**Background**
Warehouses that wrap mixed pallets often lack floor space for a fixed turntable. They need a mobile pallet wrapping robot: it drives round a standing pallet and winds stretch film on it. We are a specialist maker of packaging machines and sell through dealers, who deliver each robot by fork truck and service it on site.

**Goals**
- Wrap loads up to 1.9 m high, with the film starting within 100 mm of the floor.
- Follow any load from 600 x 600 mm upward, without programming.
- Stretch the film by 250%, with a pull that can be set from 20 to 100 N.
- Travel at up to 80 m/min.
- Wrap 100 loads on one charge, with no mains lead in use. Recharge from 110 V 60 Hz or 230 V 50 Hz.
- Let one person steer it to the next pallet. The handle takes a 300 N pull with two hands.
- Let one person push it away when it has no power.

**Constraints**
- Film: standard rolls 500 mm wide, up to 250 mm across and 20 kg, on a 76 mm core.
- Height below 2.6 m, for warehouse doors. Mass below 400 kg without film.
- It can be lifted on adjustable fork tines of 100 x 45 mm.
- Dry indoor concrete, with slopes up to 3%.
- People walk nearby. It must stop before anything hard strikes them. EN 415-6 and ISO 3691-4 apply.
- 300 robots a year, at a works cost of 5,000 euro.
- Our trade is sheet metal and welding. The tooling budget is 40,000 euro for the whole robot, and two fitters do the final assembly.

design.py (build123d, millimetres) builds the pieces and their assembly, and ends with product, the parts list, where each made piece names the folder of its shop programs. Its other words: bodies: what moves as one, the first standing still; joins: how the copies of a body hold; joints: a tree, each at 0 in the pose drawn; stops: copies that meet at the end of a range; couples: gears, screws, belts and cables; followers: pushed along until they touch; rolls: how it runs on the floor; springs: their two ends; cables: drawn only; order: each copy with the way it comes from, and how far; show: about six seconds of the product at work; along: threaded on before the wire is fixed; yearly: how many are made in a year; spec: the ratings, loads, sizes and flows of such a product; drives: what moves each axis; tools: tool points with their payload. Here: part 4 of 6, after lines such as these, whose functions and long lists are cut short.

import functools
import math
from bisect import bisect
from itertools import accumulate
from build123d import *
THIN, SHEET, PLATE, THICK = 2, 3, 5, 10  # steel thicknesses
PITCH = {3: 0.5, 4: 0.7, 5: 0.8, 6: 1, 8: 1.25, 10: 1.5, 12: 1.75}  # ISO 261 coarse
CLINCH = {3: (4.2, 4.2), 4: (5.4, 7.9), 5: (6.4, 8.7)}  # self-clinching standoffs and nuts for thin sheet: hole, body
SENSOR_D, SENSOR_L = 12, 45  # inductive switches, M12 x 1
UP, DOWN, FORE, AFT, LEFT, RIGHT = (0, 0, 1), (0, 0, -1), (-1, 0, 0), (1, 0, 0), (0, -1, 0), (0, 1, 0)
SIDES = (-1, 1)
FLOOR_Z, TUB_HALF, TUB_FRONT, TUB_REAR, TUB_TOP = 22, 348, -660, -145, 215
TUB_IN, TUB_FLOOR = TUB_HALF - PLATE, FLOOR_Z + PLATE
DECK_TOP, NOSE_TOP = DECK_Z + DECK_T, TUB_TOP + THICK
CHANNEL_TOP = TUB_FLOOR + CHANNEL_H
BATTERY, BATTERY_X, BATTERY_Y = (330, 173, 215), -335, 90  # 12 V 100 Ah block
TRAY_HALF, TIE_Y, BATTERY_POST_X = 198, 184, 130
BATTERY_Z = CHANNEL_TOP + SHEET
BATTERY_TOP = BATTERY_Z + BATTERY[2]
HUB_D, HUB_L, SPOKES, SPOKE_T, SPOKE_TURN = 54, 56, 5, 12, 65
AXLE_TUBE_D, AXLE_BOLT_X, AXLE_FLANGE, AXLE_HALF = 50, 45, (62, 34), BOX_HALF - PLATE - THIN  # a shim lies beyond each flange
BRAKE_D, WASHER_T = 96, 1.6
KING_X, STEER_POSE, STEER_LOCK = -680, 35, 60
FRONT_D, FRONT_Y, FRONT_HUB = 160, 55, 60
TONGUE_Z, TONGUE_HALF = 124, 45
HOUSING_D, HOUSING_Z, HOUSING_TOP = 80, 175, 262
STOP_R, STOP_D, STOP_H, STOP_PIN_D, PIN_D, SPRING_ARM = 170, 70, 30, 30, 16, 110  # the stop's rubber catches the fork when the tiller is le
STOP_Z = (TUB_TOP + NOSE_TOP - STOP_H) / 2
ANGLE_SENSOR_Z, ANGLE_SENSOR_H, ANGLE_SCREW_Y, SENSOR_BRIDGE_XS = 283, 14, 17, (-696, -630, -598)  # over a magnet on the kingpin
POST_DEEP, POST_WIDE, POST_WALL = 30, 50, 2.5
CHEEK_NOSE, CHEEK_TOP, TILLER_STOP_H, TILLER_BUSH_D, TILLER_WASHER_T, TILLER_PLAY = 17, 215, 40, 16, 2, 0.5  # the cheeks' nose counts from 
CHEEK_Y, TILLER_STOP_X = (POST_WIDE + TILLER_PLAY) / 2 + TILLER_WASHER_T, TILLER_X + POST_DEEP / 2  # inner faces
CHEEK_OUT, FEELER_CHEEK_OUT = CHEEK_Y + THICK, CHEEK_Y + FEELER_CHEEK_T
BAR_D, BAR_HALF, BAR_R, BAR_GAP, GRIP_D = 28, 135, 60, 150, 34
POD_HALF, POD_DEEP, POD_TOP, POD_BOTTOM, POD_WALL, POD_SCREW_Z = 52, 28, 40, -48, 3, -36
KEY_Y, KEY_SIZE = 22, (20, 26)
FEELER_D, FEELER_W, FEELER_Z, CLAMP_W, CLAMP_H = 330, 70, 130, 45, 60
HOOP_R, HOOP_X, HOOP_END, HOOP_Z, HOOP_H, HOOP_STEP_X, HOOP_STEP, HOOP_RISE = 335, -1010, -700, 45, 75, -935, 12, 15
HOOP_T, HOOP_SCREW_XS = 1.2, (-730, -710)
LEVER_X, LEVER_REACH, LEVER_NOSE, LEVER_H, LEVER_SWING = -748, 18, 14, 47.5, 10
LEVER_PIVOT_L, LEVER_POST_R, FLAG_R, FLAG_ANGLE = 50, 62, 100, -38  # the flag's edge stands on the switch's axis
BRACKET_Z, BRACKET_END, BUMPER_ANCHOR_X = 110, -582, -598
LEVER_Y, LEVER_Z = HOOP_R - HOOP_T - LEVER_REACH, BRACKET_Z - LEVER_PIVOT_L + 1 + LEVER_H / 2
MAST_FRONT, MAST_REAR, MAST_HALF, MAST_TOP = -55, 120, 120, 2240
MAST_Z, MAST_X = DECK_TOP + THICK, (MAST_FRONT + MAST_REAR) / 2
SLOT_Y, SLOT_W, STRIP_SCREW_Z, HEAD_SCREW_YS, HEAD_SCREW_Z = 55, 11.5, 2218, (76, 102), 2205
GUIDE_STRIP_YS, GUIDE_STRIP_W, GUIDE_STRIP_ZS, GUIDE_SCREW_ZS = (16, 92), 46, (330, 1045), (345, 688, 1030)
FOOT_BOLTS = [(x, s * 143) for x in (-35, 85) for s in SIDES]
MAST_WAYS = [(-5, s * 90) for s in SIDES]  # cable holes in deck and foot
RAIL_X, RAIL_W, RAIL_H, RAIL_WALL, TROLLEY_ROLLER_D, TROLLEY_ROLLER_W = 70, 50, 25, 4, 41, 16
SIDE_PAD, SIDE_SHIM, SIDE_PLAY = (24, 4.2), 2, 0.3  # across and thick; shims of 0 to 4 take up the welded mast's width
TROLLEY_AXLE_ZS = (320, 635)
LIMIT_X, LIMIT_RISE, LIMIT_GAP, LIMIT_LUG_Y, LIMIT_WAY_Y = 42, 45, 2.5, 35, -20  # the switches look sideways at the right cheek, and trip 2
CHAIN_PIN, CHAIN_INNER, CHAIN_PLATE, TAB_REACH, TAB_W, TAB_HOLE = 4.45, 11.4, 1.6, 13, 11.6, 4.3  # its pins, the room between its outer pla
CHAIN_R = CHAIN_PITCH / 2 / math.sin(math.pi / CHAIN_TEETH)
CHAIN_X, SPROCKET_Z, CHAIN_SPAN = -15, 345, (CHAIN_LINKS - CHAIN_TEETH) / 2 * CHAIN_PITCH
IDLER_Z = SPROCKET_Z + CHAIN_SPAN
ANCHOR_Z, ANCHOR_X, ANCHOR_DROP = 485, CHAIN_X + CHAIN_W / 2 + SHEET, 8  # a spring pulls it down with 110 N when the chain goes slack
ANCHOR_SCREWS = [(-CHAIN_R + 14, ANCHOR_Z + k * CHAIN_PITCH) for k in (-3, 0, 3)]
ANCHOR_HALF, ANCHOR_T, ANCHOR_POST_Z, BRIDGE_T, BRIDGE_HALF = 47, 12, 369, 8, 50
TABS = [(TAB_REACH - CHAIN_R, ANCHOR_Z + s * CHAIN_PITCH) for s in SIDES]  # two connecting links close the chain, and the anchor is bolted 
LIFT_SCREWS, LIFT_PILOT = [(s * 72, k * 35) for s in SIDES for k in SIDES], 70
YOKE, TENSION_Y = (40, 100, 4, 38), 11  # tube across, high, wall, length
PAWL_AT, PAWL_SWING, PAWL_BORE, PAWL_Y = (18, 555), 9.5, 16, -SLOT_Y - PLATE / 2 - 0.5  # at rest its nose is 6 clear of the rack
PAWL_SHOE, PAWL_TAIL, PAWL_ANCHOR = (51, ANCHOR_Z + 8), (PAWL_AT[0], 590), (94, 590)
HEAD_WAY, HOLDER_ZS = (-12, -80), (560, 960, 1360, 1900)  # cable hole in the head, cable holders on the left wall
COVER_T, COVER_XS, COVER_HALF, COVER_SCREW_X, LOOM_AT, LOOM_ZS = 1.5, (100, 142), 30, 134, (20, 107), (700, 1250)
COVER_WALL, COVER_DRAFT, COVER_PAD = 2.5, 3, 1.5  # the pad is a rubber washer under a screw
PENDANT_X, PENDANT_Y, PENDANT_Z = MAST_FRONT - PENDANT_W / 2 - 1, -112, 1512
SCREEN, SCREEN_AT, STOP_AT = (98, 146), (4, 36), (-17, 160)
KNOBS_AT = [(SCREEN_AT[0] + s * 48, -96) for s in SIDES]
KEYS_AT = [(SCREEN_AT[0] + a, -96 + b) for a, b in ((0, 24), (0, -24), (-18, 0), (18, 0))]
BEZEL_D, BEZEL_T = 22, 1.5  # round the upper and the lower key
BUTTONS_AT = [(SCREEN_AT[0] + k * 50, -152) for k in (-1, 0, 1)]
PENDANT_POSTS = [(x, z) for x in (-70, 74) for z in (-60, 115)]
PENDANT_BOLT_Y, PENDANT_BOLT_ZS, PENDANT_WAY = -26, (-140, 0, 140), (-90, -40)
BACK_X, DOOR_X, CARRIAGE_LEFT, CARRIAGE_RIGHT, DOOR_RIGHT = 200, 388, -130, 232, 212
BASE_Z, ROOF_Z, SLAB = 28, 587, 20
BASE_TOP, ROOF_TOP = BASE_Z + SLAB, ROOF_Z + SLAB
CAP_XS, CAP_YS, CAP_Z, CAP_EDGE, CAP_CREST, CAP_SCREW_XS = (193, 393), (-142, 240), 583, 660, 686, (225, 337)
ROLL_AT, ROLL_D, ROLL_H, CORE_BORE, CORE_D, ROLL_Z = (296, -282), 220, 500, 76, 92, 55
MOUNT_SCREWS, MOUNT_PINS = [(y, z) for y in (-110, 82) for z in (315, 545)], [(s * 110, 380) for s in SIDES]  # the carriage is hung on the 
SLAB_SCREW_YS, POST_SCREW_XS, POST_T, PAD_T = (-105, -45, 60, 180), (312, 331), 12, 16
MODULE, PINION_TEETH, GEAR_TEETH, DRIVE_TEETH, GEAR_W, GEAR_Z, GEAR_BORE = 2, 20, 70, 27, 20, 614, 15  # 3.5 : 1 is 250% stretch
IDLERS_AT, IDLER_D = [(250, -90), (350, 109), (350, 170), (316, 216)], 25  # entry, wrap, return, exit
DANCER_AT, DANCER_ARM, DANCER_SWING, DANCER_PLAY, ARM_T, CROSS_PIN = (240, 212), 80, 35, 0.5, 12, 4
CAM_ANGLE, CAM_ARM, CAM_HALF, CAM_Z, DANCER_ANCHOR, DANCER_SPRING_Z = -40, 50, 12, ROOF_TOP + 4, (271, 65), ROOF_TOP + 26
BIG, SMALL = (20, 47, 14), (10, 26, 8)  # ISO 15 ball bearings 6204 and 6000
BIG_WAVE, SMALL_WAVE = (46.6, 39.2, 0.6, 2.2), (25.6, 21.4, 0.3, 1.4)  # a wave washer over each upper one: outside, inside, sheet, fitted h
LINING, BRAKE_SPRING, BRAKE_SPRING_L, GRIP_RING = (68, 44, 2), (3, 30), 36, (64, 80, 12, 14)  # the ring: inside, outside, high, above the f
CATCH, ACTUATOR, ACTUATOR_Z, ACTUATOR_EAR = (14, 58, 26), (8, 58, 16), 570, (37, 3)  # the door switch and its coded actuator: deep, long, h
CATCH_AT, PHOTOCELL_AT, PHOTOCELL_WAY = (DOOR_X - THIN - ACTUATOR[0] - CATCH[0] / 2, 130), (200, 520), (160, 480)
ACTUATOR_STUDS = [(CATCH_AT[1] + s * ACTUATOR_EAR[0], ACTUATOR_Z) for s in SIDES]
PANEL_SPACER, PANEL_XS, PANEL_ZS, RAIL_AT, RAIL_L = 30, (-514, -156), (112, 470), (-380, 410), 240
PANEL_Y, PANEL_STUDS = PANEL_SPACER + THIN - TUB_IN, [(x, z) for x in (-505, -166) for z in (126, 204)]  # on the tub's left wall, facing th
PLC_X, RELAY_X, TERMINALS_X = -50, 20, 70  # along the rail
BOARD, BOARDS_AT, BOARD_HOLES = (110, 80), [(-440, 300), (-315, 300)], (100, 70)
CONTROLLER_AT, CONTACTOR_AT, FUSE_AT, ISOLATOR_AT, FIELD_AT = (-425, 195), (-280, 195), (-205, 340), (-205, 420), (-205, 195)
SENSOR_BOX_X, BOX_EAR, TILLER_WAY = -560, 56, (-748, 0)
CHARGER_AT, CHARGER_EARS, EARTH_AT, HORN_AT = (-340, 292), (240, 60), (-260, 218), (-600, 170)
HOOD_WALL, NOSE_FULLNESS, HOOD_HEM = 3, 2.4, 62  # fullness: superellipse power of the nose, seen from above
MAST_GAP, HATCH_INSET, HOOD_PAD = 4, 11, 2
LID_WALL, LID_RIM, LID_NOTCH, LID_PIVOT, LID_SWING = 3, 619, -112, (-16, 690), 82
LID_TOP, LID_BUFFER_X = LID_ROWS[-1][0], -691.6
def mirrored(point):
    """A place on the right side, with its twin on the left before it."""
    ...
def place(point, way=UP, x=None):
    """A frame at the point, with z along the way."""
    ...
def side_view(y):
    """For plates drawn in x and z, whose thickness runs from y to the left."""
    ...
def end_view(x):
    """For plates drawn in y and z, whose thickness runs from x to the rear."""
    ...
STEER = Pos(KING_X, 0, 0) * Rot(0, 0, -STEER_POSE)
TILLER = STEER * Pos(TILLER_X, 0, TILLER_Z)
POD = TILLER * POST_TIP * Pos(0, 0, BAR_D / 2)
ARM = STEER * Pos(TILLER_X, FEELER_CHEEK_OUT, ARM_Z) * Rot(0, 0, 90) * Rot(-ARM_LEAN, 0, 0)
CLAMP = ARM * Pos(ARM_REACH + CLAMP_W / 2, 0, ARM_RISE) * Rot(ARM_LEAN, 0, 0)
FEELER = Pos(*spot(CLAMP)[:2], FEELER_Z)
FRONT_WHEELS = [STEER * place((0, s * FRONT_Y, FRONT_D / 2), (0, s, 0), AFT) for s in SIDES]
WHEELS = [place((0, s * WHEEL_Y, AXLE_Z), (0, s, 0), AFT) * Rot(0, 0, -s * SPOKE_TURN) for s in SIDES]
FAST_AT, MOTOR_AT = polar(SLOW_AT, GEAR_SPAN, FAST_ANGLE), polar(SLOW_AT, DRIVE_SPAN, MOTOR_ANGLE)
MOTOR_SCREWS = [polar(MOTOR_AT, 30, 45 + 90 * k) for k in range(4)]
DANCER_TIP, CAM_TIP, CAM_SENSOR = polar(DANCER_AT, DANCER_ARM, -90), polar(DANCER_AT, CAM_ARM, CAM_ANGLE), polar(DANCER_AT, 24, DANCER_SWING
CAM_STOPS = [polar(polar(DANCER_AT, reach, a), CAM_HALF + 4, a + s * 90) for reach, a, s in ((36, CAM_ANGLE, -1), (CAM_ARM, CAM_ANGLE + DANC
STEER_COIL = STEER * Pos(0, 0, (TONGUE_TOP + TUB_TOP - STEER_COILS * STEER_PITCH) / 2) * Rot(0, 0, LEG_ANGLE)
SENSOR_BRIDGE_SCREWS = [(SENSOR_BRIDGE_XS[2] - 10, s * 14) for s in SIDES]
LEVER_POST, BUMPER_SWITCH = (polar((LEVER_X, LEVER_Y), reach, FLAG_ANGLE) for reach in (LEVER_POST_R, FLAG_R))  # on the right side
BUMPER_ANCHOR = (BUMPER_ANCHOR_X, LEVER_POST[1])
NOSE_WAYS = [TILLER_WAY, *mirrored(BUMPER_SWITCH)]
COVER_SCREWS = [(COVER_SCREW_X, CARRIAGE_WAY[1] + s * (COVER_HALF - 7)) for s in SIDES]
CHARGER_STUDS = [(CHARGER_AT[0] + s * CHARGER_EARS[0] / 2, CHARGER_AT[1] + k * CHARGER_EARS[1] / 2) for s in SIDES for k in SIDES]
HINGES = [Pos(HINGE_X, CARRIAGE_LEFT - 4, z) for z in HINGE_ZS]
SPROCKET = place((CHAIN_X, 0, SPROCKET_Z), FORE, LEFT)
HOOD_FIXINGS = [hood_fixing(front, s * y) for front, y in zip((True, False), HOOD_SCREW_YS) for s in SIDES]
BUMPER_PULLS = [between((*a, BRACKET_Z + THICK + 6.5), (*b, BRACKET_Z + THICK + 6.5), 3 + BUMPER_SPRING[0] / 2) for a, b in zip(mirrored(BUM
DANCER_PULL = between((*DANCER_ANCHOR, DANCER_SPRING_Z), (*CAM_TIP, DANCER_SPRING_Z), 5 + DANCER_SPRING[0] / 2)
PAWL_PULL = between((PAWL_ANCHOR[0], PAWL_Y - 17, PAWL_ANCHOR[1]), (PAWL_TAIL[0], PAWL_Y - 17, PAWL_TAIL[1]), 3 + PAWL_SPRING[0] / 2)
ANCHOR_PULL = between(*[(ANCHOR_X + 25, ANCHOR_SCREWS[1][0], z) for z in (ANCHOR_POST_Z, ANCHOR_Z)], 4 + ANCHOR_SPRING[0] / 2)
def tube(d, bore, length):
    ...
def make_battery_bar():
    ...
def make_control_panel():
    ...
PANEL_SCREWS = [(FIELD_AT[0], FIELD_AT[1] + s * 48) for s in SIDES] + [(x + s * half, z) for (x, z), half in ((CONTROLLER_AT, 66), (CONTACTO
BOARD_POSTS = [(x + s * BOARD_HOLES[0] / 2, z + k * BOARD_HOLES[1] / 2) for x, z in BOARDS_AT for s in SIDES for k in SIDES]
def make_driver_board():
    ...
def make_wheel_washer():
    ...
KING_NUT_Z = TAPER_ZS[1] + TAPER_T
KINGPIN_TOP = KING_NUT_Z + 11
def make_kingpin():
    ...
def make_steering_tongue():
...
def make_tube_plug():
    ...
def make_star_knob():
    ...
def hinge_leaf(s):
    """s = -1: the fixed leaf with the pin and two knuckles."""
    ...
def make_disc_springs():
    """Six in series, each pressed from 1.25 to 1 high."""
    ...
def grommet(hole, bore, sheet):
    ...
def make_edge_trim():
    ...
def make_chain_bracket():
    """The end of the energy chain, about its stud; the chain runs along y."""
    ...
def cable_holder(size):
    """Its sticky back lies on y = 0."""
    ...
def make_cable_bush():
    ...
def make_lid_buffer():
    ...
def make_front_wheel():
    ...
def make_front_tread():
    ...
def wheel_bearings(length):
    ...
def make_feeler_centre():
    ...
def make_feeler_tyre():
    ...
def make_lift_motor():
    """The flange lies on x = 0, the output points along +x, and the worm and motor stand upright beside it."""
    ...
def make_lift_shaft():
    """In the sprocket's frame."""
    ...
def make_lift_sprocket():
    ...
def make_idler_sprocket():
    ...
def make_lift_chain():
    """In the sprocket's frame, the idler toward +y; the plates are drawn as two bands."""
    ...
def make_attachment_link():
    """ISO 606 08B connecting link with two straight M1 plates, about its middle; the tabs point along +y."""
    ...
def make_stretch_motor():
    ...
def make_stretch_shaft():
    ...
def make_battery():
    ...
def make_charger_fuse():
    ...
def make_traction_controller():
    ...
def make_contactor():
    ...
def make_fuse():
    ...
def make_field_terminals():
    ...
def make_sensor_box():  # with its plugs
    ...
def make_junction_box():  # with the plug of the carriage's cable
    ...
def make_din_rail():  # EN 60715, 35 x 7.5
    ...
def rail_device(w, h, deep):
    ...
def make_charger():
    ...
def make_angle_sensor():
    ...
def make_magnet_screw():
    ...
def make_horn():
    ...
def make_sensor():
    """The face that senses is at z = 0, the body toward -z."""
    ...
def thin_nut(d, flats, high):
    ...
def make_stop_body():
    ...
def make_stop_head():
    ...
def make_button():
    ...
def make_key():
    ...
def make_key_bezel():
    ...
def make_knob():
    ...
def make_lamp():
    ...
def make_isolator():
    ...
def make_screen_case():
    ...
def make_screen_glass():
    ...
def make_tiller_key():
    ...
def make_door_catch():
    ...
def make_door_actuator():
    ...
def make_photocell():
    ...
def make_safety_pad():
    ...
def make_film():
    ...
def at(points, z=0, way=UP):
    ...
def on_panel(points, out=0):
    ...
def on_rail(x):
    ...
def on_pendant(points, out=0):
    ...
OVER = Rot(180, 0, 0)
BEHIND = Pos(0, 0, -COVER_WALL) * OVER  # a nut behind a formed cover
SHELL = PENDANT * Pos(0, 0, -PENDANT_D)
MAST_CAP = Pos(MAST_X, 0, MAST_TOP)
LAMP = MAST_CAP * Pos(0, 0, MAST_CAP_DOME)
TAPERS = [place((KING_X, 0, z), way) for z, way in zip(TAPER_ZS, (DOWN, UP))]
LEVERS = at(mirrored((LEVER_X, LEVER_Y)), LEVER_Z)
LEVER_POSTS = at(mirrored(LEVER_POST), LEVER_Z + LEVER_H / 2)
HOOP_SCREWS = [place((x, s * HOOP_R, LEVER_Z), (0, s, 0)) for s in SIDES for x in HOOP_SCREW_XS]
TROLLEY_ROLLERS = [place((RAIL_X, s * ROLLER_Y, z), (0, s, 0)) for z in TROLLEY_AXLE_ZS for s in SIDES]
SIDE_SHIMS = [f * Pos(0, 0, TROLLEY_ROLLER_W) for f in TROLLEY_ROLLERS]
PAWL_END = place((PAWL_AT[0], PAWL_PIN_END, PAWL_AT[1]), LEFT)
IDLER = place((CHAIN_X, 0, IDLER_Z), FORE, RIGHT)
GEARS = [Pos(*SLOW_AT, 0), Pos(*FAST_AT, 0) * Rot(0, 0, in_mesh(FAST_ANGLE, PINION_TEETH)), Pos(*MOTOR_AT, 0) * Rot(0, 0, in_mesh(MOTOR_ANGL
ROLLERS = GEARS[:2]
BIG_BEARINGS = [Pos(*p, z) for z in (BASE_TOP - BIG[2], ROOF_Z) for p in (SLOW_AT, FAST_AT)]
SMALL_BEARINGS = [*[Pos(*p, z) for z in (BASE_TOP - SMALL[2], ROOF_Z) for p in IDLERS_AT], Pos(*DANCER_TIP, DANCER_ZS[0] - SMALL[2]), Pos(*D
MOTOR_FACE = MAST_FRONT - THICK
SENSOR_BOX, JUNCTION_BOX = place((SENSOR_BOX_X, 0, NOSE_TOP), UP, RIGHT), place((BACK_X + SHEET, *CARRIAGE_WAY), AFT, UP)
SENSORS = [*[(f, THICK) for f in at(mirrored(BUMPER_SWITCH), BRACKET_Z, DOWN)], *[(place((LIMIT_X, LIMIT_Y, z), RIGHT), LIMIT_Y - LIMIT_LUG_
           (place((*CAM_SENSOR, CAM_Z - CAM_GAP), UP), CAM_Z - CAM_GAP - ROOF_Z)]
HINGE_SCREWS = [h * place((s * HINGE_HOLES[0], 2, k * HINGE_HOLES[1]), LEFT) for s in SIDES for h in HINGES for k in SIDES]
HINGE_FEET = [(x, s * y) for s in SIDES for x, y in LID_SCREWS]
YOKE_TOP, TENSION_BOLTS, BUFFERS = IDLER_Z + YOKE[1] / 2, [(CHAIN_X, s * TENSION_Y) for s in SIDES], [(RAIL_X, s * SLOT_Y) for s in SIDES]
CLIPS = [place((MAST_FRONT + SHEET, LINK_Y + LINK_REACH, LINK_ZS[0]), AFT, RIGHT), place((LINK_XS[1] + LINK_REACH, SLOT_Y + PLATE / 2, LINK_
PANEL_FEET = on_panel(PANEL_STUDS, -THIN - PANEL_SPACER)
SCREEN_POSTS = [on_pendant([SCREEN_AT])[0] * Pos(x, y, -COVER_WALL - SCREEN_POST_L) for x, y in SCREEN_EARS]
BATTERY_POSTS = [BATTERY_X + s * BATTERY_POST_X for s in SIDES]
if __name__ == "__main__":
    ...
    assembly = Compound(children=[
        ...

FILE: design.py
        *[f * Pos(0, 0, HUB_L / 2) * p for p in [make_wheel_washer()] for f in WHEELS],  # Wheel washer
        *[f * Pos(0, 0, HUB_L / 2 + PLATE) * hex_bolt(10, 25) for f in WHEELS],  # Wheel bolt

        STEER * Pos(0, 0, TONGUE_Z) * make_steering_tongue(),  # Steering tongue-1
        STEER * make_kingpin(),  # Kingpin-1
        STEER * side_view(-CHEEK_Y) * make_fork_cheek(),  # Fork cheek-1
        STEER * side_view(FEELER_CHEEK_OUT) * make_feeler_cheek(),  # Feeler cheek-1
        STEER * place((0, 0, FRONT_D / 2), RIGHT) * make_front_axle(),  # Front axle-1
        STEER * Pos(-STOP_R, 0, 0) * make_steering_stop_pin(),  # Steering stop pin-1
        STEER * Pos(-STOP_R, 0, STOP_Z) * make_stop_sleeve(),  # Stop sleeve-1
        STEER * end_view(TILLER_STOP_X) * make_tiller_stop(),  # Tiller stop-1
        ARM * make_feeler_arm(),  # Feeler arm-1
        CLAMP * make_feeler_clamp(),  # Feeler clamp-1
        *[f * p for p in [make_taper_roller_bearing_outer_ring()] for f in TAPERS],  # Kingpin bearing cup
        *[f * p for p in [make_taper_roller_bearing_inner_ring()] for f in TAPERS],  # Kingpin bearing cone
        Pos(KING_X, 0, HOUSING_Z) * make_kingpin_seal(),  # Kingpin seal-1
        STEER * Pos(0, 0, KING_NUT_Z) * make_kingpin_nut(),  # Kingpin nut-1
        STEER * Pos(0, 0, KINGPIN_TOP) * make_magnet_screw(),  # Sensor magnet-1
        Pos(KING_X, 0, HOUSING_TOP) * make_dust_cap(),  # Dust cap-1
        make_sensor_bridge(),  # Sensor bridge-1
        *[f * button_screw(5, 10) for f in at(SENSOR_BRIDGE_SCREWS, NOSE_TOP + SHEET)],  # Sensor bridge screw
        Pos(KING_X, 0, ANGLE_SENSOR_Z) * make_angle_sensor(),  # Steering sensor-1
        *[f * button_screw(4, 10) for f in at(mirrored((KING_X, ANGLE_SCREW_Y)), ANGLE_SENSOR_Z + ANGLE_SENSOR_H + SHEET)],  # Steering sensor screw
        *[f * p for p in [wheel_bearings(FRONT_HUB)] for f in FRONT_WHEELS],  # Front wheel bearings
        *[f * p for p in [make_front_wheel()] for f in FRONT_WHEELS],  # Front wheel
        *[f * p for p in [make_front_tread()] for f in FRONT_WHEELS],  # Front tread
        *[f * p for p in [tube(24, 8.4, 2)] for f in (*[w * Pos(0, 0, FRONT_HUB) for w in FRONT_WHEELS], FEELER * OVER)],  # Axle washer
        *[f * Pos(0, 0, 2) * button_screw(8, 16) for f in (*[w * Pos(0, 0, FRONT_HUB) for w in FRONT_WHEELS], FEELER * OVER)],  # Axle screw
        STEER * make_spring_arbor(),  # Spring arbor-1
        STEER_COIL * make_steering_spring(),  # Steering spring-1
        FEELER * make_feeler_spindle(),  # Feeler spindle-1
        FEELER * wheel_bearings(FEELER_W),  # Feeler bearings-1
        FEELER * make_feeler_centre(),  # Feeler wheel-1
        FEELER * make_feeler_tyre(),  # Feeler tyre-1
        CLAMP * place((12.4 + 20, 0, 0), AFT) * make_star_knob(),  # Feeler knob-1

        TILLER * make_tiller_post(),  # Tiller post-1
        TILLER * side_view(THICK / 2) * make_tiller_heel(),  # Tiller heel-1
        TILLER * place((0, -POST_WIDE / 2, 0), RIGHT) * make_tiller_bush(),  # Tiller bush-1
        *[POD * side_view(s * (POST_WIDE + SHEET) / 2 + SHEET / 2) * p for p in [make_handlebar_saddle()] for s in SIDES],  # Handlebar saddle
        POD * make_handlebar(),  # Handlebar-1
        *[POD * Rot(0, 0, a) * p for p in [make_handlebar_grip()] for a in (180, 0)],  # Handlebar grip
        *[POD * place((0, s * BAR_GAP / 2, -2 * BAR_R), (0, -s, 0)) * p for p in [make_tube_plug()] for s in SIDES],  # Handlebar plug
        POD * Pos(0, 0, BAR_D / 2) * make_cable_bush(),  # Cable bush-1
        *[POD * Rot(0, 0, a) * p for p in [make_pod_half()] for a in (0, 180)],  # Pod half
        *[POD * place((s * (POST_DEEP / 2 + 6), 0, POD_SCREW_Z), (s, 0, 0)) * button_screw(4, 16) for s in (1, -1)],  # Pod screw
        *[POD * place((s * POST_DEEP / 2, 0, POD_SCREW_Z), (s, 0, 0)) * p for p in [make_rivet_nut_nut()] for s in (1, -1)],  # Pod rivet nut
        *[POD * Pos(0, s * KEY_Y, POD_TOP) * p for p in [make_tiller_key()] for s in SIDES],  # Tiller key
        *[TILLER * place((0, s * (CHEEK_Y - TILLER_WASHER_T), 0), (0, s, 0)) * p for p in [tube(20, 10.5, TILLER_WASHER_T)] for s in SIDES],  # Tiller washer
        TILLER * place((0, -CHEEK_OUT, 0), LEFT) * hex_bolt(10, 100),  # Tiller bolt-1
        TILLER * place((0, FEELER_CHEEK_OUT, 0), RIGHT) * nut(10, True),  # Tiller nut-1

        Pos(HOOP_X, 0, HOOP_Z) * make_bumper_hoop(),  # Bumper hoop-1
        LEVERS[0] * make_bumper_lever_left(),  # Bumper lever left-1
        LEVERS[1] * make_bumper_lever_right(),  # Bumper lever right-1
        *[f * place((0, 0, s * LEVER_H / 2), (0, 0, s)) * p for p in [flanged_bush(4)] for f in LEVERS for s in SIDES],  # Lever bush
        *[f * shoulder_screw(12, LEVER_PIVOT_L) for f in at(mirrored((LEVER_X, LEVER_Y)), BRACKET_Z - LEVER_PIVOT_L, DOWN)],  # Lever pivot
        *[f * Pos(0, 0, -deep) * OVER * clinch_nut(5) for frames, deep in ((HOOP_SCREWS, HOOP_T + SHEET), (LEVER_POSTS, SHEET)) for f in frames],  # Lever nut
        *[f * button_screw(5, 10) for f in HOOP_SCREWS],  # Hoop screw
        *[f * p for p in [tube(10, 5.3, 1)] for f in LEVER_POSTS],  # Lever post washer
        *[f * Pos(0, 0, 1 + 25) * shoulder_screw(6, 25) for f in LEVER_POSTS],  # Lever post
        *[f * shoulder_screw(6, 16) for f in at(mirrored(BUMPER_ANCHOR), BRACKET_Z + THICK + 16)],  # Bumper anchor screw
        *[pull[2] * p for p in [make_bumper_spring()] for pull in BUMPER_PULLS],  # Bumper spring
        *[f * p for p in [make_sensor()] for f, _ in SENSORS[:2]],  # Bumper switch
        *[f * p for p in [make_sensor()] for f, _ in SENSORS[2:4]],  # Lift switch
        SENSORS[4][0] * make_sensor(),  # Dancer sensor-1
        *[f * Pos(0, 0, -back) * OVER * p for p in [thin_nut(12, 15, 2.5)] for f, back in SENSORS],  # Sensor nut

        Pos(0, 0, DECK_TOP) * make_mast_foot(),  # Mast foot-1
        make_mast_left(),  # Mast left-1
        make_mast_right(),  # Mast right-1
        *[Pos(RAIL_X, s * (MAST_HALF - SHEET), MAST_Z) * Rot(0, 0, 90 + 90 * s) * p for p in [make_guide_rail()] for s in SIDES],  # Guide rail
        side_view(PAWL_Y) * make_catch_rack(),  # Catch rack-1
        end_view(MOTOR_FACE) * make_motor_plate(),  # Motor plate-1
        end_view(MAST_REAR - SHEET - PLATE) * make_strip_lug(),  # Strip lug-1
        *[side_view(LIMIT_LUG_Y + PLATE) * Pos(LIMIT_X, z) * Rot(0, 0, turn) * p for p in [make_switch_lug()] for z, turn in ((MAST_Z, 0), (MAST_TOP - PLATE, 180))],  # Switch lug
        *[place((LID_PIVOT[0], s * (MAST_HALF - SHEET), LID_PIVOT[1]), (0, -s, 0), AFT) * weld_nut(6) for s in SIDES],  # Pivot weld nut
        *[place((MAST_FRONT + SHEET, PENDANT_BOLT_Y, PENDANT_Z + z), AFT, UP) * weld_nut(6) for z in PENDANT_BOLT_ZS],  # Pendant weld nut
        *[f * hex_bolt(12, 25) for f in at(FOOT_BOLTS, MAST_Z)],  # Foot bolt
        *[f * p for p in [make_buffer()] for f in at(BUFFERS, MAST_Z) + at(BUFFERS, MAST_TOP - PLATE, DOWN)],  # Lift buffer
        *[f * flange_nut(6) for f in at(BUFFERS, MAST_TOP)],  # Buffer nut
        make_mast_head(),  # Mast head-1
        end_view(MAST_REAR - SHEET - THIN) * make_head_shim(),  # Head shim-1
        *[MAST_CAP * place((0, s * (MAST_CAP_SIDE - COVER_WALL - 0.05), 0), UP, (0, s, 0)) * p for p in [make_cap_lug()] for s in SIDES],  # Cap lug
        *[place((x, s * y, HEAD_SCREW_Z), way) * button_screw(5, 10) for x, way in ((MAST_FRONT, FORE), (MAST_REAR, AFT)) for s in SIDES for y in HEAD_SCREW_YS],  # Head screw
        make_centre_strip(),  # Centre strip-1
        *[place((MAST_REAR, 0, z), AFT) * button_screw(5, 10) for z in (STRIP_FOOT_Z, STRIP_SCREW_Z)],  # Strip screw
        *[end_view(MAST_REAR) * Pos(y, 0, 0) * p for p in [make_guide_strip()] for y in GUIDE_STRIP_YS],  # Guide strip
        *[place((MAST_REAR + SHEET, y, z), AFT) * button_screw(5, 10) for y in GUIDE_STRIP_YS for z in GUIDE_SCREW_ZS],  # Guide strip screw
        *[place((MAST_REAR - SHEET, y, z), FORE) * clinch_nut(5) for y in GUIDE_STRIP_YS for z in GUIDE_SCREW_ZS],  # Guide strip nut
        MAST_CAP * make_mast_cap(),  # Mast cap-1
        *[MAST_CAP * f * p for p in [tube(9, 4.2, COVER_PAD)] for f in MAST_CAP_SCREWS],  # Mast cap washer
        *[MAST_CAP * f * Pos(0, 0, COVER_PAD) * button_screw(4, 10) for f in MAST_CAP_SCREWS],  # Mast cap screw
        *[MAST_CAP * f * Pos(0, 0, -COVER_WALL - 0.05 - THIN) * OVER * clinch_nut(4) for f in MAST_CAP_SCREWS],  # Cap lug nut
        LAMP * make_lamp(),  # Warning lamp-1
        *[f * BEHIND * p for p in [thin_nut(22, 26, 2.5)] for f in (LAMP, *on_pendant([STOP_AT]))],  # Panel nut

        Pos(MOTOR_FACE, 0, SPROCKET_Z) * make_lift_motor(),  # Lift motor-1
        SPROCKET * make_lift_shaft(),  # Lift motor shaft-1
        *[place((MOTOR_FACE - 10, y, SPROCKET_Z + z), FORE) * cap_screw(8, 18) for y, z in LIFT_SCREWS],  # Lift motor screw
        SPROCKET * place((6.5, 0, 10), AFT, UP) * parallel_key(6, 6, 20),  # Sprocket key-1
        SPROCKET * make_lift_sprocket(),  # Lift sprocket-1
        SPROCKET * place((0, 9.99 + 10, 16), RIGHT) * rod(6, 10),  # Sprocket set screw-1
        SPROCKET * make_lift_chain(),  # Lift chain-1
        IDLER * make_idler_sprocket(),  # Idler sprocket-1
        IDLER * Pos(0, 0, YOKE[2] - YOKE[0] / 2) * tube(22, 12.1, YOKE[0] - 2 * YOKE[2]),  # Idler bearing-1
        Pos(CHAIN_X, 0, IDLER_Z) * make_idler_yoke(),  # Idler yoke-1
        place((CHAIN_X - YOKE[0] / 2, 0, IDLER_Z), FORE) * hex_bolt(12, 60),  # Idler bolt-1
        place((CHAIN_X + YOKE[0] / 2, 0, IDLER_Z), AFT) * nut(12, True),  # Idler nut-1
        *[Pos(*c, YOKE_TOP - YOKE[2]) * OVER * hex_bolt(8, 70) for c in TENSION_BOLTS],  # Tension screw
        *[Pos(*c, z) * p for p in [nut(8)] for z in (YOKE_TOP, MAST_TOP, MAST_TOP + HEXAGON[8][2]) for c in TENSION_BOLTS],  # Tension nut

        *[side_view(s * SLOT_Y + PLATE / 2) * p for p in [make_trolley_cheek()] for s in SIDES],  # Trolley cheek
        end_view(ANCHOR_X) * make_trolley_bridge(),  # Trolley bridge-1
        end_view(MOUNT_X) * make_trolley_mount(),  # Trolley mount-1
        *[place((RAIL_X, 0, z), RIGHT) * p for p in [make_trolley_axle()] for z in TROLLEY_AXLE_ZS],  # Trolley axle
        *[f * p for p in [make_trolley_roller()] for f in TROLLEY_ROLLERS],  # Trolley roller
        *[f * p for p in [tube(SIDE_PAD[0], 8.4, SIDE_SHIM)] for f in SIDE_SHIMS],  # Side shim
        *[f * Pos(0, 0, SIDE_SHIM) * p for p in [make_side_pad()] for f in SIDE_SHIMS],  # Side pad
        *[side_view(y) * p for p in [make_lead_cover()] for y in (SLOT_Y - PLATE / 2, SLOT_Y + PLATE / 2 + COVER_T)],  # Lead cover
        *[place((x, SLOT_Y + PLATE / 2 + COVER_T, z), RIGHT) * button_screw(4, 16) for x, z in COVER_SCREWS],  # Lead cover screw
        *[place((x, SLOT_Y - PLATE / 2 - COVER_T, z), LEFT) * flange_nut(4) for x, z in COVER_SCREWS],  # Lead cover nut
        *[place((MOUNT_X, y, z), AFT) * p for p in [dowel(8, 24)] for y, z in MOUNT_PINS],  # Mount pin
        make_chain_anchor(),  # Chain anchor-1
        *[Pos(CHAIN_X, -CHAIN_R, z) * p for p in [make_attachment_link()] for _, z in TABS],  # Attachment link
        *[place((CHAIN_X + CHAIN_INNER / 2 + CHAIN_PLATE, y, z), AFT) * button_screw(4, 20) for y, z in TABS],  # Link screw
        *[place((CHAIN_X - CHAIN_INNER / 2 - CHAIN_PLATE, y, z), FORE) * p for p in [nut(4, True)] for y, z in TABS],  # Link nut
        *[place((ANCHOR_X + 10, y, z), FORE) * p for p in [tube(16, 8.4, WASHER_T)] for y, z in ANCHOR_SCREWS[::2]],  # Attachment washer
        *[place((ANCHOR_X + 10, y, z), AFT) * shoulder_screw(8, 10) for y, z in ANCHOR_SCREWS[::2]],  # Attachment screw
        place((ANCHOR_X + 60, *ANCHOR_SCREWS[1]), AFT) * shoulder_screw(8, 60),  # Catch finger-1
        place((ANCHOR_X + BRIDGE_T + 25, ANCHOR_SCREWS[1][0], ANCHOR_POST_Z), AFT) * shoulder_screw(8, 25),  # Anchor spring screw-1
        ANCHOR_PULL[2] * make_anchor_spring(),  # Anchor spring-1
        place((PAWL_AT[0], 0, PAWL_AT[1]), LEFT) * make_pawl_pin(),  # Pawl pin-1
        side_view(PAWL_Y) * make_catch_pawl(),  # Catch pawl-1
        place((PAWL_SHOE[0], PAWL_Y - THICK, PAWL_SHOE[1]), RIGHT) * dowel(8, 60),  # Pawl shoe-1
        PAWL_END * tube(24, 8.4, 2),  # Pawl washer-1
        PAWL_END * Pos(0, 0, 2) * button_screw(8, 16),  # Pawl screw-1
        place((PAWL_TAIL[0], PAWL_Y - THICK - 12, PAWL_TAIL[1]), LEFT) * shoulder_screw(6, 12),  # Pawl spring screw-1
        place((PAWL_ANCHOR[0], -SLOT_Y - PLATE / 2 - 25, PAWL_ANCHOR[1]), LEFT) * shoulder_screw(6, 25),  # Pawl anchor screw-1
        PAWL_PULL[2] * make_pawl_spring(),  # Pawl spring-1

        make_carriage_back(),  # Carriage back-1
        make_carriage_base(),  # Carriage base-1
        make_carriage_roof(),  # Carriage roof-1
        make_door_post(),  # Door post-1
        *[place((BACK_X + SHEET, y, z), AFT) * cap_screw(8, 16) for y, z in MOUNT_SCREWS],  # Mount screw
        *[place((BACK_X, y, z), FORE) * button_screw(6, 16) for y, z in SLAB_SCREWS],  # Slab screw
        *[f * button_screw(6, 30) for f in at(POST_SCREWS, BASE_Z, DOWN) + at(POST_SCREWS, ROOF_TOP)],  # Post screw
        *[f * p for p in [bearing_ring(BIG, True)] for f in BIG_BEARINGS],  # Roller bearing outer ring
        *[f * p for p in [bearing_ring(BIG, False)] for f in BIG_BEARINGS],  # Roller bearing inner ring
        *[f * p for p in [bearing_ring(SMALL, True)] for f in SMALL_BEARINGS],  # Idler bearing outer ring
        *[f * p for p in [bearing_ring(SMALL, False)] for f in SMALL_BEARINGS],  # Idler bearing inner ring
        *[f * Pos(0, 0, BIG[2]) * p for p in [wave_washer(*BIG_WAVE)] for f in BIG_BEARINGS[2:]],  # Roller wave washer
        *[f * Pos(0, 0, SMALL[2]) * p for p in [wave_washer(*SMALL_WAVE)] for f in SMALL_BEARINGS[4:8] + SMALL_BEARINGS[9:]],  # Idler wave washer
        *[f * p for p in [make_roller_shaft()] for f in ROLLERS],  # Roller shaft
        *[f * p for p in [make_roller_sleeve()] for f in ROLLERS],  # Roller sleeve
        Pos(*MOTOR_AT, ROOF_Z) * make_stretch_motor(),  # Stretch motor-1
        GEARS[2] * make_stretch_shaft(),  # Stretch motor shaft-1
        *[f * cap_screw(5, 30) for f in at(MOTOR_SCREWS, ROOF_TOP)],  # Stretch motor screw

        *[f * place((GEAR_BORE / 2 - 3, 0, GEAR_KEY[4]), AFT, UP) * p for p in [parallel_key(5, 5, 16)] for f in GEARS],  # Gear key
        GEARS[0] * Pos(0, 0, GEAR_Z) * make_stretch_gear(),  # Stretch gear-1
        GEARS[1] * Pos(0, 0, GEAR_Z) * make_stretch_pinion(),  # Stretch pinion-1
        GEARS[2] * Pos(0, 0, GEAR_Z) * make_motor_pinion(),  # Motor pinion-1
        *[f * p for p in [tube(20, 5.3, 1.5)] for f in (*[g * Pos(0, 0, GEAR_Z + GEAR_W) for g in GEARS], Pos(*ROLL_AT, SPINDLE_TOP + 0.5))],  # End washer
        *[f * Pos(0, 0, 1.5) * button_screw(5, 10) for f in (*[g * Pos(0, 0, GEAR_Z + GEAR_W) for g in GEARS], Pos(*ROLL_AT, SPINDLE_TOP + 0.5))],  # End screw
        *[Pos(*c, 0) * p for p in [make_film_idler()] for c in IDLERS_AT],  # Film idler
        *[place((*DANCER_AT, z), way) * p for p in [flanged_bush(12)] for z, way in ((BASE_TOP, UP), (ROOF_Z, DOWN))],  # Dancer bush
        Pos(*DANCER_AT, 0) * make_dancer_shaft(),  # Dancer shaft-1
        *[f * p for p in [make_dancer_arm()] for f in (Pos(*DANCER_AT, DANCER_ZS[0] - ARM_T), Pos(*DANCER_AT, DANCER_ZS[1] + ARM_T) * Rot(0, 180, 0))],  # Dancer arm
        Pos(*DANCER_TIP, 0) * make_dancer_roller(),  # Dancer roller-1
        Pos(*DANCER_AT, CAM_Z) * make_dancer_cam(),  # Dancer cam-1
        *[Pos(*DANCER_AT, z) * place((12, 0, 0), AFT) * p for p in [spring_pin(24)] for z in DANCER_PIN_ZS[:2]],  # Dancer arm pin
        Pos(*DANCER_AT, DANCER_PIN_ZS[2]) * place((0, 15, 0), RIGHT) * spring_pin(30),  # Dancer cam pin-1
        *[Pos(*c, ROOF_TOP + 12) * OVER * p for p in [dowel(8, 24)] for c in CAM_STOPS],  # Dancer stop
        Pos(*CAM_TIP, CAM_Z + THICK + 25) * shoulder_screw(10, 25),  # Cam spring screw-1
        Pos(*DANCER_ANCHOR, ROOF_TOP + 40) * shoulder_screw(10, 40),  # Dancer anchor screw-1
        DANCER_PULL[2] * make_dancer_spring(),  # Dancer spring-1
        make_carriage_door(),  # Carriage door-1
        *[f * p for p in [hinge_leaf(-1)] for f in HINGES],  # Hinge fixed leaf
        *[f * p for p in [hinge_leaf(1)] for f in HINGES],  # Hinge door leaf
        *[f * button_screw(4, 8) for f in HINGE_SCREWS],  # Hinge screw
        *[f * Pos(0, 0, -2 - THIN) * OVER * clinch_nut(4) for f in HINGE_SCREWS[4:]],  # Door nut
        Pos(*CATCH_AT, ROOF_Z) * make_door_catch(),  # Door catch-1
        *[place((CATCH_AT[0], CATCH_AT[1] + s * 22, ROOF_Z - CATCH[2]), DOWN) * cap_screw(4, 35) for s in SIDES],  # Catch screw
        place((DOOR_X - THIN, CATCH_AT[1], ACTUATOR_Z), FORE, RIGHT) * make_door_actuator(),  # Door actuator-1
        *[place((DOOR_X, y, z), FORE) * p for p in [clinch_stud(4, 12)] for y, z in ACTUATOR_STUDS],  # Actuator stud
        *[place((DOOR_X - THIN - ACTUATOR_EAR[1], y, z), FORE) * p for p in [nut(4, True)] for y, z in ACTUATOR_STUDS],  # Actuator nut
        Pos(BACK_X, *PHOTOCELL_AT) * make_photocell(),  # Photocell-1
        *[place((BACK_X - 14, *c), FORE) * cap_screw(4, 20) for c in PHOTOCELL_SCREWS],  # Photocell screw
        *[place((x, *c), way) * clinch_nut(4) for points, x, way in ((PHOTOCELL_SCREWS, BACK_X + SHEET, AFT), (JUNCTION_SCREWS, BACK_X, FORE)) for c in points],  # Carriage nut
        Pos(0, 0, BASE_Z - PAD_T) * make_safety_pad(),  # Safety pad-1
        Pos(0, 0, CAP_Z) * make_carriage_cap(),  # Carriage cap-1
        *[Pos(0, 0, CAP_Z) * f * p for p in [tube(11, 5.2, COVER_PAD)] for f in CAP_SCREWS],  # Carriage cap washer
        *[Pos(0, 0, CAP_Z) * f * Pos(0, 0, COVER_PAD) * button_screw(5, 12) for f in CAP_SCREWS],  # Carriage cap screw
        Pos(*ROLL_AT, 0) * make_roll_spindle(),  # Roll spindle-1
        place((*ROLL_AT, BASE_Z), DOWN) * button_screw(10, 35),  # Spindle screw-1
        Pos(*ROLL_AT, ROLL_Z) * make_lower_roll_hub(),  # Lower roll hub-1
        Pos(*ROLL_AT, ROLL_Z + GRIP_RING[3]) * tube(GRIP_RING[1], GRIP_RING[0], GRIP_RING[2]),  # Core grip ring-1
        Pos(*ROLL_AT, BASE_TOP) * tube(*LINING),  # Brake lining-1
        Pos(*ROLL_AT, ROLL_Z + HUB_H) * tube(37, 21, SHEET),  # Brake washer-1
        Pos(*ROLL_AT, BRAKE_Z) * make_brake_spring(),  # Brake spring-1
        Pos(*ROLL_AT, BRAKE_Z + BRAKE_SPRING_L) * make_set_collar(),  # Brake collar-1
        Pos(*ROLL_AT, BRAKE_Z + BRAKE_SPRING_L + 7) * place((9.9 + 8, 0, 0), AFT) * rod(6, 8),  # Collar set screw-1
        Pos(*ROLL_AT, SPINDLE_STEP) * make_upper_roll_hub(),  # Upper roll hub-1
        Pos(*ROLL_AT, ROLL_Z) * tube(CORE_D, CORE_BORE, ROLL_H),  # Film core-1
        Pos(*ROLL_AT, ROLL_Z) * make_film(),  # Film roll-1

        SHELL * make_pendant_shell(),  # Pendant shell-1
        SHELL * make_pendant_back(),  # Pendant back-1
        *[SHELL * Pos(x, z, 0) * p for p in [make_pendant_post()] for x, z in PENDANT_POSTS],  # Pendant post
        *[SHELL * place((x, z, -SHEET), DOWN) * button_screw(5, 16) for x, z in PENDANT_POSTS],  # Pendant screw
        *[place((MAST_FRONT - SHEET, PENDANT_BOLT_Y, PENDANT_Z + z), FORE) * button_screw(6, 12) for z in PENDANT_BOLT_ZS],  # Pendant bolt
        *[f * p for p in [make_screen_post()] for f in SCREEN_POSTS],  # Screen post
        *[f * Pos(0, 0, -2) * OVER * button_screw(4, 12) for f in SCREEN_POSTS],  # Screen screw
        on_pendant([SCREEN_AT])[0] * make_screen_case(),  # Touch screen-1
        on_pendant([SCREEN_AT])[0] * make_screen_glass(),  # Screen glass-1
        on_pendant([STOP_AT])[0] * tube(60, 22.3, 1),  # Stop ring-1
        on_pendant([STOP_AT], 1)[0] * make_stop_body(),  # Stop button-1
        on_pendant([STOP_AT], 1)[0] * make_stop_head(),  # Stop button head-1
        *[f * p for p in [make_knob()] for f in on_pendant(KNOBS_AT)],  # Speed knob
        *[f * p for p in [make_key_bezel()] for f in on_pendant(KEYS_AT[:2])],  # Key bezel
        *[f * p for p in [make_key()] for f in on_pendant(KEYS_AT[:2], BEZEL_T) + on_pendant(KEYS_AT[2:])],  # Jog key
        *[f * p for p in [make_button()] for f in on_pendant(BUTTONS_AT)],  # Push button
        *[f * BEHIND * p for p in [thin_nut(10, 13, 2)] for f in on_pendant(KNOBS_AT + KEYS_AT)],  # Key nut
        *[f * BEHIND * p for p in [thin_nut(19, 22, 2.5)] for f in on_pendant(BUTTONS_AT)],  # Button nut

        *[Pos(BATTERY_X, s * BATTERY_Y, BATTERY_Z) * p for p in [make_battery()] for s in SIDES],  # Battery
        Pos(BATTERY_POSTS[1], -BATTERY_Y, BATTERY_TOP + 10) * make_charger_fuse(),  # Charger fuse-1
        *[f * p for p in [rod(6, 230)] for f in at(mirrored((BATTERY_X, TIE_Y)), BATTERY_Z - 2 + 230)],  # Battery tie rod
        Pos(BATTERY_X, 0, BATTERY_TOP) * make_battery_bar(),  # Battery bar-1
        *[Pos(BATTERY_X, s * TIE_Y, BATTERY_TOP + PLATE) * p for p in [nut(6, True)] for s in SIDES],  # Battery nut
        make_control_panel(),  # Control panel-1
        *[f * p for p in [make_panel_spacer()] for f in PANEL_FEET],  # Panel spacer
        *[f * button_screw(6, 10) for f in on_panel(PANEL_STUDS)],  # Panel screw
        *[f * OVER * clinch_nut(4) for f in on_panel(PANEL_SCREWS, -THIN)],  # Device nut
        on_panel([CONTROLLER_AT])[0] * make_traction_controller(),  # Traction controller-1
        on_panel([CONTACTOR_AT])[0] * make_contactor(),  # Contactor-1
        on_panel([FUSE_AT])[0] * make_fuse(),  # Main fuse-1
        on_panel([RAIL_AT])[0] * make_din_rail(),  # Mounting rail-1
        *[f * button_screw(4, 8) for f in on_panel(PANEL_SCREWS[:-2], 3) + on_panel(PANEL_SCREWS[-2:], 1)],  # Device screw
        on_rail(PLC_X) * rail_device(100, 90, 62),  # PLC-1
        on_rail(RELAY_X) * rail_device(36, 99, 90),  # Safety relay-1
        on_rail(TERMINALS_X) * rail_device(60, 56, 46),  # Terminal strip-1
        on_panel([ISOLATOR_AT])[0] * make_isolator(),  # Isolator-1
        *[f * p for p in [tube(CLINCH[3][1], 3, 12)] for f in on_panel(BOARD_POSTS, -THIN)],  # Board standoff
        *[f * p for p in [make_driver_board()] for f in on_panel(BOARDS_AT, 10)],  # Driver board
        *[f * button_screw(3, 6) for f in on_panel(BOARD_POSTS, 11.6)],  # Board screw
        Pos(*CHARGER_AT, TUB_FLOOR) * make_charger(),  # Charger-1
        *[f * flange_nut(6) for f in at(CHARGER_STUDS, TUB_FLOOR + 3)],  # Charger nut
        Pos(*EARTH_AT, CHANNEL_TOP) * tube(14, 8.4, 2),  # Earth terminal-1
        Pos(*EARTH_AT, CHANNEL_TOP + 2) * flange_nut(6),  # Earth nut-1
        Pos(*HORN_AT, NOSE_TOP) * make_horn(),  # Horn-1
        on_panel([FIELD_AT])[0] * Rot(0, 0, 90) * make_field_terminals(),  # Field terminals-1
        SENSOR_BOX * make_sensor_box(),  # Sensor box-1
        JUNCTION_BOX * make_junction_box(),  # Carriage junction box-1
        *[f * Pos(s * BOX_EAR, 0, 3) * button_screw(4, 10) for f in (SENSOR_BOX, JUNCTION_BOX) for s in SIDES],  # Box screw
        place((MAST_FRONT, PENDANT_WAY[0], PENDANT_Z + PENDANT_WAY[1]), FORE) * grommet(20, 15, SHEET),  # Mast grommet-1
        place((BACK_X, *PHOTOCELL_WAY), FORE) * grommet(12, 8, SHEET),  # Photocell grommet-1
        *[f * p for p in [grommet(14, 10, THICK)] for f in at(NOSE_WAYS, NOSE_TOP)],  # Nose grommet
        Pos(LIMIT_X, LIMIT_WAY_Y, MAST_Z) * grommet(14, 10, THICK),  # Low switch grommet-1
        Pos(LIMIT_X, LIMIT_WAY_Y, MAST_TOP) * grommet(14, 10, PLATE),  # High switch grommet-1
        *[f * p for p in [grommet(36, 32, THICK)] for f in at(MAST_WAYS, MAST_Z)],  # Foot grommet
        Pos(*HEAD_WAY, MAST_TOP) * grommet(24, 19, PLATE),  # Head grommet-1
        end_view(TUB_REAR - PLATE) * make_edge_trim(),  # Edge trim-1
        *[Pos(HEAD_WAY[0] - 1.5, SHEET - MAST_HALF, z) * p for p in [cable_holder(38)] for z in HOLDER_ZS],  # Cable holder
        *[Pos(LOOM_AT[0], MAST_HALF - SHEET, z) * Rot(0, 0, 180) * p for p in [cable_holder(19)] for z in LOOM_ZS],  # Loom holder
        *[f * make_weld_stud_stud() for f in CLIPS],  # Clip stud
        *[f * p for p in [make_chain_bracket()] for f in CLIPS],  # Energy chain bracket
        *[f * Pos(0, 0, 3) * flange_nut(6) for f in CLIPS],  # Clip nut

        make_hood(),  # Hood-1
        *[f * Pos(0, 0, z) * p for p in [tube(18, 6.4, HOOD_PAD)] for z in (-HOOD_WALL - HOOD_PAD, 0) for f in HOOD_FIXINGS],  # Hood washer
        *[f * Pos(0, 0, HOOD_PAD) * button_screw(6, 16) for f in HOOD_FIXINGS],  # Hood screw
        LID * make_lid(),  # Lid-1
        make_lid_hinge_left(),  # Lid hinge left-1
        make_lid_hinge_right(),  # Lid hinge right-1
        *[f * button_screw(4, 12) for f in at(HINGE_FEET, LID_TOP + THIN)],  # Lid screw
        *[f * flange_nut(4) for f in at(HINGE_FEET, LID_TOP - LID_WALL, DOWN)],  # Lid nut
        *[place((LID_PIVOT[0], s * (MAST_HALF + 10), LID_PIVOT[1]), (0, s, 0)) * shoulder_screw(8, 10) for s in SIDES],  # Lid pivot
        *[place((LID_PIVOT[0], s * MAST_HALF, LID_PIVOT[1]), (0, s, 0)) * p for p in [tube(18, 8.2, 2)] for s in SIDES],  # Lid friction washer
        *[place((LID_PIVOT[0], s * (MAST_HALF + 2 + THIN), LID_PIVOT[1]), (0, s, 0)) * p for p in [make_disc_springs()] for s in SIDES],  # Lid disc spring
        LID * Pos(LID_BUFFER_X, 0, 0) * make_lid_buffer(),  # Lid buffer-1
    ])


# ======== Bill of materials: name, count, and what the piece is
COUNT, PIECES = {}, {}
STEEL, SHAFT_STEEL, ALUMINIUM = "mild steel S235", "structural steel S355", "aluminium 6061-T6"
DARK, GREY, BLUE, ZINC, BLACK = "#2b3240 paint", "#7f8c9e paint", "#0b3cb8 paint", "zinc steel", "#1b1b1d plastic"


def made(material, finish, counts, **more):
    for name, count in counts.items():
        COUNT[name], PIECES[name] = count, {"folder": name.lower().replace(" ", "_"), "material": material, "finish": finish, **more}


def standard(what, counts, finish=ZINC):
    for name, count in counts.items():
        COUNT[name], PIECES[name] = count, {"bought": what, "finish": finish}


def bought(name, count, what, material, finish, grams, *threads, **more):
    COUNT[name], PIECES[name] = count, {"bought": what, "material": material, "finish": finish, "grams": grams, **more}
    if threads:
        PIECES[name]["threads"] = list(threads)


def thread(male, d, start, end, pitch=None):
    return {"male": male, "d": d, "pitch": pitch or PITCH[d], "from": list(start), "to": list(end)}


def along_z(male, d, z0, z1, pitch=None):
    return thread(male, d, (0, 0, z0), (0, 0, z1), pitch)


made(STEEL, DARK, {"Chassis tub": 1, "Front bulkhead": 1, "Rear bulkhead": 1, "Axle box": 1, "Deck": 1, "Nose plate": 1, "Fork channel": 2, "Battery tray": 1, "Tray divider": 1,
                   "Kingpin housing": 1, "Bumper bracket": 2, "Hood bracket": 4, "Spring post": 2, "Tiller stop": 1,
                   "Feeler clamp": 1, "Tiller post": 1, "Tiller bush": 1, "Handlebar saddle": 2, "Trolley cheek": 2, "Trolley bridge": 1, "Trolley mount": 1})
made(SHAFT_STEEL, DARK, {"Steering tongue": 1, "Fork cheek": 1, "Feeler cheek": 1, "Feeler arm": 1, "Tiller heel": 1, "Steering stop pin": 1, "Front axle": 1, "Trolley axle": 2, "Pawl pin": 1})
made(SHAFT_STEEL, GREY, {"Catch rack": 1})
made(SHAFT_STEEL, DARK, {"Kingpin": 1}, threads=[along_z(True, 30, KING_NUT_Z - 1, KINGPIN_TOP, 1.5), along_z(False, 8, KINGPIN_TOP, KINGPIN_TOP - 12)])
made(STEEL, "#161618 paint", {"Handlebar": 1, "Lid hinge left": 1, "Lid hinge right": 1, "Bumper lever left": 1, "Bumper lever right": 1})
made("spring steel", "#161618 paint", {"Bumper hoop": 1})
made(STEEL, GREY, {"Mast foot": 1, "Mast left": 1, "Mast right": 1, "Guide rail": 2, "Motor plate": 1, "Strip lug": 1, "Switch lug": 2, "Mast head": 1, "Cap lug": 2})
made(STEEL, "#66686c paint", {"Centre strip": 1})
made(STEEL, "#474e64 paint", {"Pendant back": 1})
made(STEEL, BLUE, {"Carriage back": 1, "Carriage door": 1})
made(STEEL, ZINC, {"Battery bar": 1, "Control panel": 1, "Wheel washer": 2, "Guide strip": 2, "Idler yoke": 1, "Dancer cam": 1, "Axle shim": 2, "Head shim": 1, "Sensor bridge": 1, "Brake latch": 1, "Chain anchor": 1})
made("steel C45", ZINC, {"Feeler spindle": 1, "Roll spindle": 1, "Dancer shaft": 1})
made("alloy steel 42CrMo4", "blackened steel", {"Stretch gear": 1, "Stretch pinion": 1, "Motor pinion": 1})
made("wear steel 450 HB", "blackened steel", {"Catch pawl": 1})
made("spring steel", "blackened steel", {"Steering spring": 1, "Bumper spring": 2, "Dancer spring": 1, "Pawl spring": 1, "Anchor spring": 1, "Brake spring": 1})
made(ALUMINIUM, "aluminium", {"Carriage base": 1, "Carriage roof": 1, "Roller shaft": 2, "Film idler": 4, "Dancer roller": 1, "Dancer arm": 2})
made(ALUMINIUM, BLUE, {"Door post": 1})
made("aluminium A356", "#d8d8d6 paint", {"Wheel hub": 2})
made("rubber NR", "black rubber", {"Tyre": 2, "Stop sleeve": 1})
made("rubber NBR", "#c8641e rubber", {"Roller sleeve": 2})
made("acetal (POM)", "white plastic", {"Trolley roller": 4, "Side pad": 4, "Lead cover": 2, "Spring arbor": 1, "Lower roll hub": 1, "Upper roll hub": 1})
made("ABS", "#0b3cb8 plastic", {"Hood": 1})
made("ABS", BLACK, {"Lid": 1, "Mast cap": 1, "Carriage cap": 1, "Pendant post": 4, "Screen post": 4})
made("ABS", "#474e64 plastic", {"Pendant shell": 1})
made("ABS", "#2b3240 plastic", {"Pod half": 2})
made("FR4", "green", {"Driver board": 2})
for name, point, z0, z1 in (("Bumper bracket", BUMPER_SWITCH, 0, THICK), ("Switch lug", (0, LIMIT_RISE), 0, PLATE), ("Carriage roof", CAM_SENSOR, ROOF_Z, ROOF_TOP)):
    PIECES[name]["threads"] = [thread(False, SENSOR_D, (*point, z0), (*point, z1), 1)]

for what, counts in {
    "ISO4017 M8x70": {"Tension screw": 2}, "ISO4017 M10x20": {"Axle bolt": 4}, "ISO4017 M10x25": {"Wheel bolt": 2}, "ISO4017 M10x100": {"Tiller bolt": 1},
    "ISO4017 M12x25": {"Foot bolt": 4}, "ISO4017 M12x60": {"Idler bolt": 1},
    "ISO4762 M4x20": {"Photocell screw": 2}, "ISO4762 M4x35": {"Catch screw": 2}, "ISO4762 M5x30": {"Stretch motor screw": 4},
    "ISO4762 M8x16": {"Mount screw": 4}, "ISO4762 M8x18": {"Lift motor screw": 4},
    "ISO7380 M3x6": {"Board screw": 8}, "ISO7380 M4x8": {"Hinge screw": 8, "Device screw": 12}, "ISO7380 M4x10": {"Mast cap screw": 2, "Box screw": 4, "Steering sensor screw": 2}, "ISO7380 M4x12": {"Lid screw": 4, "Screen screw": 4},
    "ISO7380 M5x10": {"End screw": 4, "Guide strip screw": 6, "Head screw": 8, "Strip screw": 2, "Hoop screw": 4, "Sensor bridge screw": 2}, "ISO7380 M5x12": {"Carriage cap screw": 4}, "ISO7380 M5x16": {"Pendant screw": 4},
    "ISO7380 M6x10": {"Panel screw": 4}, "ISO7380 M6x12": {"Pendant bolt": 3}, "ISO7380 M6x16": {"Slab screw": 8, "Hood screw": 4}, "ISO7380 M6x30": {"Post screw": 4},
    "ISO7380 M8x16": {"Axle screw": 3, "Pawl screw": 1}, "ISO7380 M10x35": {"Spindle screw": 1}, "ISO7380 M4x16": {"Pod screw": 2, "Lead cover screw": 2},
    "ISO4026 M6x8": {"Collar set screw": 1}, "ISO4026 M6x10": {"Sprocket set screw": 1}, "ROD M6x230": {"Battery tie rod": 2}, "ISO2338 8x24": {"Dancer stop": 2, "Mount pin": 2}, "ISO2338 8x60": {"Pawl shoe": 1},
    "ISO4032 M8": {"Tension nut": 6}, "ISO10511 M4": {"Actuator nut": 2, "Link nut": 2}, "STUD M4x12": {"Actuator stud": 2}, "ISO7380 M4x20": {"Link screw": 2}, "ISO7040 M6": {"Battery nut": 2}, "ISO7040 M10": {"Tiller nut": 1}, "ISO7040 M12": {"Idler nut": 1},
    "ISO7089 M5": {"Lever post washer": 2}, "ISO7089 M8": {"Attachment washer": 2, "Latch washer": 1}, "ISO7089 M20": {"Brake washer": 1},
    "CLINCH M4": {"Device nut": 12, "Cap lug nut": 2, "Carriage nut": 4, "Door nut": 4}, "CLINCH M5": {"Guide strip nut": 6, "Lever nut": 6}, "STANDOFF M3x12": {"Board standoff": 8},
}.items():
    standard(what, counts)
standard("NYLON M10", {"Tiller washer": 2}, BLACK)
standard("BEARING 6204", {"Roller bearing outer ring": 4, "Roller bearing inner ring": 4}, "steel")
standard("BEARING 6000", {"Idler bearing outer ring": 10, "Idler bearing inner ring": 10}, "steel")

TRANSAXLE = "transaxle: DC motor 24 V 500 W, 25:1 gearbox with differential, spring brake 24 V 10 N m with hand release and its switch, two-channel encoder"
bought("Transaxle", 1, TRANSAXLE, "aluminium", "aluminium", 10500, *[thread(False, 10, (k * AXLE_BOLT_X, s * AXLE_HALF, 0), (k * AXLE_BOLT_X, s * (AXLE_HALF - 14), 0)) for s in SIDES for k in SIDES])
bought("Traction motor", 1, TRANSAXLE, "steel", "black paint", 6500)
